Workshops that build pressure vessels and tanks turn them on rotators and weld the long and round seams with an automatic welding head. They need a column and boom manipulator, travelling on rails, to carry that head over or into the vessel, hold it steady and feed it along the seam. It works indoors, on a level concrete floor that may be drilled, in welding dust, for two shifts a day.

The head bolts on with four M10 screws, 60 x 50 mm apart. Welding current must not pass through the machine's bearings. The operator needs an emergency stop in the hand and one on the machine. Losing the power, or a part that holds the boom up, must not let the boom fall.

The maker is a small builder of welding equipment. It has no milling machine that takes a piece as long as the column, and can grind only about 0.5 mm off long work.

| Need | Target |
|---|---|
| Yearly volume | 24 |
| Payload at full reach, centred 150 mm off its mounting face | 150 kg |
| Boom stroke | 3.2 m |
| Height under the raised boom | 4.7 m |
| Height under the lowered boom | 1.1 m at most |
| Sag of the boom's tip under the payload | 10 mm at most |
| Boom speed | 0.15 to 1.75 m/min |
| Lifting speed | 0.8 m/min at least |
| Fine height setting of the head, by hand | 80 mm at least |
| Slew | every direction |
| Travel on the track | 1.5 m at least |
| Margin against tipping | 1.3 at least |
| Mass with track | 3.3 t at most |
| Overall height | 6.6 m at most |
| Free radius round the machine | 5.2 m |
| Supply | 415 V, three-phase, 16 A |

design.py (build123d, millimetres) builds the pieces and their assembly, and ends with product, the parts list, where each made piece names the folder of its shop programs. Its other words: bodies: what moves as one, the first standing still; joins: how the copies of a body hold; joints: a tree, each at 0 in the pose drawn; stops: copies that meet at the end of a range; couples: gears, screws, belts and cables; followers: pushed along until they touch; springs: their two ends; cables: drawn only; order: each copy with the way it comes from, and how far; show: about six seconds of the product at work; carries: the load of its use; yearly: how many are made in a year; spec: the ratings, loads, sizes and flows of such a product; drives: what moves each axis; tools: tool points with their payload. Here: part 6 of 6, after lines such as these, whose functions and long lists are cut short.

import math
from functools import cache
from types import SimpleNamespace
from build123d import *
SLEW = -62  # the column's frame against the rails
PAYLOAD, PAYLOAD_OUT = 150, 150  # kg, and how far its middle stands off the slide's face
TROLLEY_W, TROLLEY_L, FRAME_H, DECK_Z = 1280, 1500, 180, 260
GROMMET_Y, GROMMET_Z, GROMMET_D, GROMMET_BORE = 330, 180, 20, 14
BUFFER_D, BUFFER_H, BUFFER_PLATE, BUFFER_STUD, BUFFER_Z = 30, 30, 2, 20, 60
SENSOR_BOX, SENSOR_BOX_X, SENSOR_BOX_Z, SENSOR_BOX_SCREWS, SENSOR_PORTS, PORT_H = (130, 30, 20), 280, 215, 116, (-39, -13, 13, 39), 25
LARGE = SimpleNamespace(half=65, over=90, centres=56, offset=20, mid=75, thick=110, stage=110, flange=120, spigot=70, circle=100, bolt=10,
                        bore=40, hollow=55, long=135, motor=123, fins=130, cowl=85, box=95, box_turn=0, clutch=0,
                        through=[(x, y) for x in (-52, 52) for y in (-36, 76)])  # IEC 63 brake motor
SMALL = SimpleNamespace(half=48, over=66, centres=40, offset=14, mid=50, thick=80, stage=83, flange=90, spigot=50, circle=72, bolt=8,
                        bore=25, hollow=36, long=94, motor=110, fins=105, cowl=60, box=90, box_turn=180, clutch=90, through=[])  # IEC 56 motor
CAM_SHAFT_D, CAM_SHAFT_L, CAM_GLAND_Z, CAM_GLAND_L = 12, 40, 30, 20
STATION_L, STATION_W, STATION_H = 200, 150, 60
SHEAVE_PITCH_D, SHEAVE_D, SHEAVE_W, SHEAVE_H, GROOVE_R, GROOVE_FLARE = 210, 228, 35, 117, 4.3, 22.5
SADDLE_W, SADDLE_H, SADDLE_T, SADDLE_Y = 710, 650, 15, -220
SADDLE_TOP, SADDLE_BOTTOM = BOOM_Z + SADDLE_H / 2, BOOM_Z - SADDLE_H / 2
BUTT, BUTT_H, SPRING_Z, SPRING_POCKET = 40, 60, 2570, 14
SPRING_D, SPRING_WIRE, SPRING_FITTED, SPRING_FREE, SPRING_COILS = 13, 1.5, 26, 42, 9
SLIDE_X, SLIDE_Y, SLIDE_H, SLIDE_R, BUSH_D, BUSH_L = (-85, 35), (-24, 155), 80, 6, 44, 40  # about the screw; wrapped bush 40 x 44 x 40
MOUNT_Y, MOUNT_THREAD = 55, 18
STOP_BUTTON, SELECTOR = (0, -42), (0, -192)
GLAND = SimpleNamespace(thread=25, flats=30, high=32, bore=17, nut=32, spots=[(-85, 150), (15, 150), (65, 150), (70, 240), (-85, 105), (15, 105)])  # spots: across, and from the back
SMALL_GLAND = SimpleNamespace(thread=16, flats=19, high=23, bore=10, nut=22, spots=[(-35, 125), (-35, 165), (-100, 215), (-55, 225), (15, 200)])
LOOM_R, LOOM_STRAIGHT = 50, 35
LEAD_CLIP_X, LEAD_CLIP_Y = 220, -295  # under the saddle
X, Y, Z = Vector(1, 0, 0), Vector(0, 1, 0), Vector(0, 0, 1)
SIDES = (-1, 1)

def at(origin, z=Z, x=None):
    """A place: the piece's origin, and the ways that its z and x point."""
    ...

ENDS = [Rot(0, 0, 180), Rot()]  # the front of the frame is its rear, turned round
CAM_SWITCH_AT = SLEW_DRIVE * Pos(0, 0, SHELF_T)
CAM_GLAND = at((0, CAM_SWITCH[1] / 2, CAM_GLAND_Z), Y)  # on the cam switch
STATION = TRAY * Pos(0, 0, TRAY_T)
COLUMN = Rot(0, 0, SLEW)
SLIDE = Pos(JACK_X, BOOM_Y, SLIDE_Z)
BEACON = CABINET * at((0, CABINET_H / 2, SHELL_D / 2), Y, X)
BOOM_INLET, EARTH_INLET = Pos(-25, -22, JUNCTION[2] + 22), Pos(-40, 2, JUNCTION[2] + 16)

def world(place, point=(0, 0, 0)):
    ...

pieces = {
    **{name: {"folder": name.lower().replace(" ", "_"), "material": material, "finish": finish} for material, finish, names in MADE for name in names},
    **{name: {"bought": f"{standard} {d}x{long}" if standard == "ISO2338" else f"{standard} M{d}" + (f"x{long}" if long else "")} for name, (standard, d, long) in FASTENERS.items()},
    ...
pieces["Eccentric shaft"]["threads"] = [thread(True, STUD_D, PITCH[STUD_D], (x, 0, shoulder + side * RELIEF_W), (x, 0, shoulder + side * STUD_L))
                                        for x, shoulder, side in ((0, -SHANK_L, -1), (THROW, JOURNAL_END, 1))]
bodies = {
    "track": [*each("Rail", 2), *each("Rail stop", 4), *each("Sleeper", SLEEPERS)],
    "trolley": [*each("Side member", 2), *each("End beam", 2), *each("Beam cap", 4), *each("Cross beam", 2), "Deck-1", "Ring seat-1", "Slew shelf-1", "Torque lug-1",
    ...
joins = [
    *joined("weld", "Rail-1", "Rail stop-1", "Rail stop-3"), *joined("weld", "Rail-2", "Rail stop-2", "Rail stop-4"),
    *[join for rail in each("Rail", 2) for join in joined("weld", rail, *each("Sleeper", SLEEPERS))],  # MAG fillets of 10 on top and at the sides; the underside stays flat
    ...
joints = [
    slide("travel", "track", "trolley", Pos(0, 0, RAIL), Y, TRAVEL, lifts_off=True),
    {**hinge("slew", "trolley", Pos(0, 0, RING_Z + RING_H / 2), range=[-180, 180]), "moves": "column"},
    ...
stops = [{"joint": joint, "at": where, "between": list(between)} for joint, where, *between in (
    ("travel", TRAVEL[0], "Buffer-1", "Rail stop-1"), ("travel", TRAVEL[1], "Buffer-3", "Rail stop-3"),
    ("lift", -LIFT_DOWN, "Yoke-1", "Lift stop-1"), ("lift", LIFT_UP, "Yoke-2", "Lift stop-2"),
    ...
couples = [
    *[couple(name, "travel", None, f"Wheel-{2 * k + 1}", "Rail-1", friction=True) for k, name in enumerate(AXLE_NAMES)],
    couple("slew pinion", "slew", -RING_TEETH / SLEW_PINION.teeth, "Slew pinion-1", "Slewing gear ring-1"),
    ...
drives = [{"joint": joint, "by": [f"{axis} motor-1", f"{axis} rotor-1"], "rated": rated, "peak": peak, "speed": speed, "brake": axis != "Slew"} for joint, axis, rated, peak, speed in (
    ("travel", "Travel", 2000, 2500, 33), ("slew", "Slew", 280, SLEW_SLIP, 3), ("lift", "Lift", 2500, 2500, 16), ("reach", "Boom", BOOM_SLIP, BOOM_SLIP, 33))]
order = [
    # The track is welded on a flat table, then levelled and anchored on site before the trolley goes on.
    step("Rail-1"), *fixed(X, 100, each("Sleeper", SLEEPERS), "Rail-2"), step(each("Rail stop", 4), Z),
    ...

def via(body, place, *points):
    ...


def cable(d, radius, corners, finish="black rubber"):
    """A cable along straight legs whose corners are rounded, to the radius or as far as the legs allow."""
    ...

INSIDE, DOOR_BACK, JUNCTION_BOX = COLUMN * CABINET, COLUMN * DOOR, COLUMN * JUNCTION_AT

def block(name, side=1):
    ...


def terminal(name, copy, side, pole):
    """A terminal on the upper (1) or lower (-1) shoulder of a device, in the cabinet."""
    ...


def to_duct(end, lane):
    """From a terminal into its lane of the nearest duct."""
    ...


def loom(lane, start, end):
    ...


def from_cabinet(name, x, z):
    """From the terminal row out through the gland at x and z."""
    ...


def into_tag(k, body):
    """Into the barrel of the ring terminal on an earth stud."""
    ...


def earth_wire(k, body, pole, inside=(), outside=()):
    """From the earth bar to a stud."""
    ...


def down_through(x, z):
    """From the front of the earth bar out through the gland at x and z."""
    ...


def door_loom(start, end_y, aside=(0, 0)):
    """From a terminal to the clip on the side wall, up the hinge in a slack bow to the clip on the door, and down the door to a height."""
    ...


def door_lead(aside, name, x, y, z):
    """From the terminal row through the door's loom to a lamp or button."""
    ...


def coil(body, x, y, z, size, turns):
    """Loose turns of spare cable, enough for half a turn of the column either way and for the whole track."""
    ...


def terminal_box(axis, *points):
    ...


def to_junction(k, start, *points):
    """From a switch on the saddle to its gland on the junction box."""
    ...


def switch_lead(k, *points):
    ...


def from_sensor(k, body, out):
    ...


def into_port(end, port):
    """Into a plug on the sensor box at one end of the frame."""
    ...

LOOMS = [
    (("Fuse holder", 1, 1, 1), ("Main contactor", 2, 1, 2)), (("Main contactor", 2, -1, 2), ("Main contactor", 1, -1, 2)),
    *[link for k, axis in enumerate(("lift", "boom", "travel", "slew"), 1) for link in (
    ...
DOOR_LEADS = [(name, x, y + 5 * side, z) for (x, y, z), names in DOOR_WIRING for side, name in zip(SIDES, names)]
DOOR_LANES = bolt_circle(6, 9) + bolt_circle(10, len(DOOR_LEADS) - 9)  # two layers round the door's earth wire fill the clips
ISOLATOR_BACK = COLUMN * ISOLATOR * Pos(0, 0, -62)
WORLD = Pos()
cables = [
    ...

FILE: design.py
    *[switch_lead(k, *[(*point, SADDLE_BOTTOM - 10) for point in ((x, -93), (x, y), (-398 - 8 * k, y), (-398 - 8 * k, -186))])
      for k, x, y in ((3, 370, LEAD_CLIP_Y + 4), (4, 390, LEAD_CLIP_Y - 4))],
    to_junction(5, from_sensor(5, "saddle", 40), (-240, -268, SADDLE_TOP + 120), (-260, -268, SADDLE_TOP + 6), (-438, -268, SADDLE_TOP + 6), (-438, -178, SADDLE_TOP + 6)),
    # to the pendant: one lead for its buttons and knob, one for its emergency stop
    *[cable(8, 120, from_cabinet(name, *spot) + via("trolley", WORLD, (520 + 20 * side, 90, 400)) + coil("trolley", 500, -30, DECK_Z + 6, 240 + 20 * side, 8)
            + via("trolley", WORLD, (330, -110 - 15 * side, 480), (190, -215 + 15 * side, 530))
            + via("trolley", STATION, (-STATION_L / 2 - 90, side * 45, STATION_H - 18), (-STATION_L / 2 - 40, side * 45, STATION_H - 18)))
      for name, spot, side in zip(("pendant", "stop 1 link"), SMALL_GLAND.spots, SIDES)],
    # to the trolley
    cable(11, 120, from_cabinet("travel motor", *GLAND.spots[1]) + via("trolley", WORLD, (560, 260, 380)) + coil("trolley", 480, 280, DECK_Z + 7, 240, 3)
          + via("trolley", WORLD, (-80, 400, DECK_Z + 30)) + terminal_box("Travel", (80, -0.3 * LARGE.motor, 40))),
    cable(11, 120, from_cabinet("slew motor", *GLAND.spots[3])
          + via("trolley", WORLD, (870, 70, 190), (780, -50, 70), (680, -190, DECK_Z + 30), (400, -380, DECK_Z + 6)) + coil("trolley", 510, -500, DECK_Z + 6, 240, 2)
          + via("trolley", WORLD, (300, -610, DECK_Z + 20), (-10, -620, DECK_Z - 20))
          + terminal_box("Slew", (72, 0, 230), (72, 0, 20 + 0.6 * SMALL.motor))),
    cable(7, 100, from_cabinet("travel limits", *SMALL_GLAND.spots[4]) + via("trolley", WORLD, (540, 280, 400)) + coil("trolley", 480, 280, DECK_Z + 5, 200, 4)
          + via("trolley", WORLD, (SENSOR_BOX_X + SENSOR_PORTS[1], 450, SENSOR_BOX_Z + 30)) + into_port(ENDS[1], 1)),
    cable(7, 30, into_port(ENDS[0], 1)[::-1] + via("trolley", Pos(0, 0, GROMMET_Z), (-330, -430, 0), (-370, -GROMMET_Y, 0), (-490, -GROMMET_Y, -5), (-490, GROMMET_Y, 0),
                                                   (-370, GROMMET_Y, 0), (-200, GROMMET_Y, 22), (SENSOR_BOX_X + SENSOR_PORTS[0], GROMMET_Y, 22), (SENSOR_BOX_X + SENSOR_PORTS[0], 450, 22)) + into_port(ENDS[1], 0)),
    *[lead for k, end in enumerate(ENDS, 1) for lead in (
        cable(5, 20, from_sensor(k, "trolley", 130) + via("trolley", end, (360, 650, BUFFER_Z + 7), (345, 640, GROMMET_Z)) + into_port(end, 3)),
        cable(5, 20, from_sensor(k + 2, "trolley", 100) + via("trolley", end * Pos(0, 0, GROMMET_Z + 3), (500, GROMMET_Y, 0), (390, GROMMET_Y, 0), (345, 440, 0)) + into_port(end, 2)))],
    cable(6, 20, via("trolley", CAM_SWITCH_AT * CAM_GLAND, *[(0, 0, CAM_GLAND_L + z) for z in (0, 45)]) + into_port(ENDS[0], 0)),
    # in the cabinet
    *[loom(lane, *link) for lane, link in enumerate(LOOMS)],
    cable(3, 10, via("column", ISOLATOR_BACK, (10, 0, 0), (10, 0, -25)) + via("column", INSIDE, *to_duct(("Fuse holder", 1, -1, 1), 0)[1::-1]), "black plastic"),
    *[cable(2, 15, via("column", COLUMN * BEACON, (5 * side, 0, -24), (5 * side, 0, -45))
            + via("column", INSIDE, (5 * side, 250, 190), (5 * side, 60, 190), (end := terminal(*block(name))) + 110 * Z, end), "blue plastic") for side, name in zip(SIDES, ("run", "0 V"))],
    *[door_lead(lane, *lead) for lane, lead in zip(DOOR_LANES, DOOR_LEADS)],
    # earth
    cable(4, 15, via("column", INSIDE, start := terminal("Earth bar", 1, -1, 10), start + 45 * Z, (90, -215, 175)) + via("column", ISOLATOR_BACK, (-10, 0, -30), (-10, 0, 0)), "green plastic"),
    earth_wire(1, "column", 5, down_through(*SMALL_GLAND.spots[2])), earth_wire(2, "column", 1),
    earth_wire(3, "column", 3, [(-95, -245, 130)]),
    cable(4, LOOM_R, door_loom(terminal("Earth bar", 1, -1, 4), SELECTOR[1]) + into_tag(4, "door"), "green plastic"),
    earth_wire(5, "trolley", 7, down_through(*SMALL_GLAND.spots[3]),
               via("trolley", WORLD, (690, -120, 330), (440, -360, DECK_Z + 50)) + coil("trolley", 510, -500, DECK_Z + 3, 180, 4) + via("trolley", WORLD, (400, -450, DECK_Z + 60))),
    cable(4, 40, via("saddle", JUNCTION_BOX * EARTH_INLET, (0, 0, 0)) + into_tag(6, "saddle"), "green plastic"),
]
MOUNT = COLUMN * SLIDE * at((SLIDE_X[0], MOUNT_Y, SLIDE_H / 2), -X)


def lifted(height):
    """The saddle's height, and the turn that the ropes give the sheaves."""
    return {"lift": height, **{f"sheave {k}": -math.degrees(2 * height / SHEAVE_PITCH_D) for k in (1, 2)}}


product = {
    "name": "Column and boom welding manipulator",
    "yearly": 24,
    "pieces": pieces,
    "bodies": bodies,
    "joins": joins,
    "joints": joints,
    "stops": stops,
    "couples": couples,
    "followers": [{"joint": f"plunger {k}", "between": [f"Limit plunger-{k}", f"Striker-{k}"], "toward": -1} for k in (1, 2, 3, 4)],
    "springs": [{"copy": "Pawl spring-1", "from": ["saddle", world(COLUMN, (0, SADDLE_Y - SPRING_FITTED, SPRING_Z))], "to": ["pawl", world(COLUMN, (0, SADDLE_Y, SPRING_Z))]}],
    "drives": drives,
    "tools": [{"on": "Slide block-1", "at": world(MOUNT), "payload_kg": PAYLOAD}],
    "cables": cables,
    "order": order,
    "carries": [{"on": ["Slide block-1"], "newtons": 9.81 * PAYLOAD}],
    "spec": {"grams": 2875000, "volts": 415, "watts": 800,
             "loads": [{"on": "Slide block-1", "newtons": 9.81 * PAYLOAD, "way": list(-Z), "at": world(MOUNT, (0, 0, PAYLOAD_OUT))}]},
    "show": [{"move": {**lifted(1900), "travel": 600}, "seconds": 1.5}, {"move": {"slew": -SLEW, "reach": 1800}, "seconds": 1.5},
             {"move": {**lifted(900), "handwheel": 1080}, "seconds": 1}, {"move": {"reach": -400}, "seconds": 2.5, "steady": True}],
}
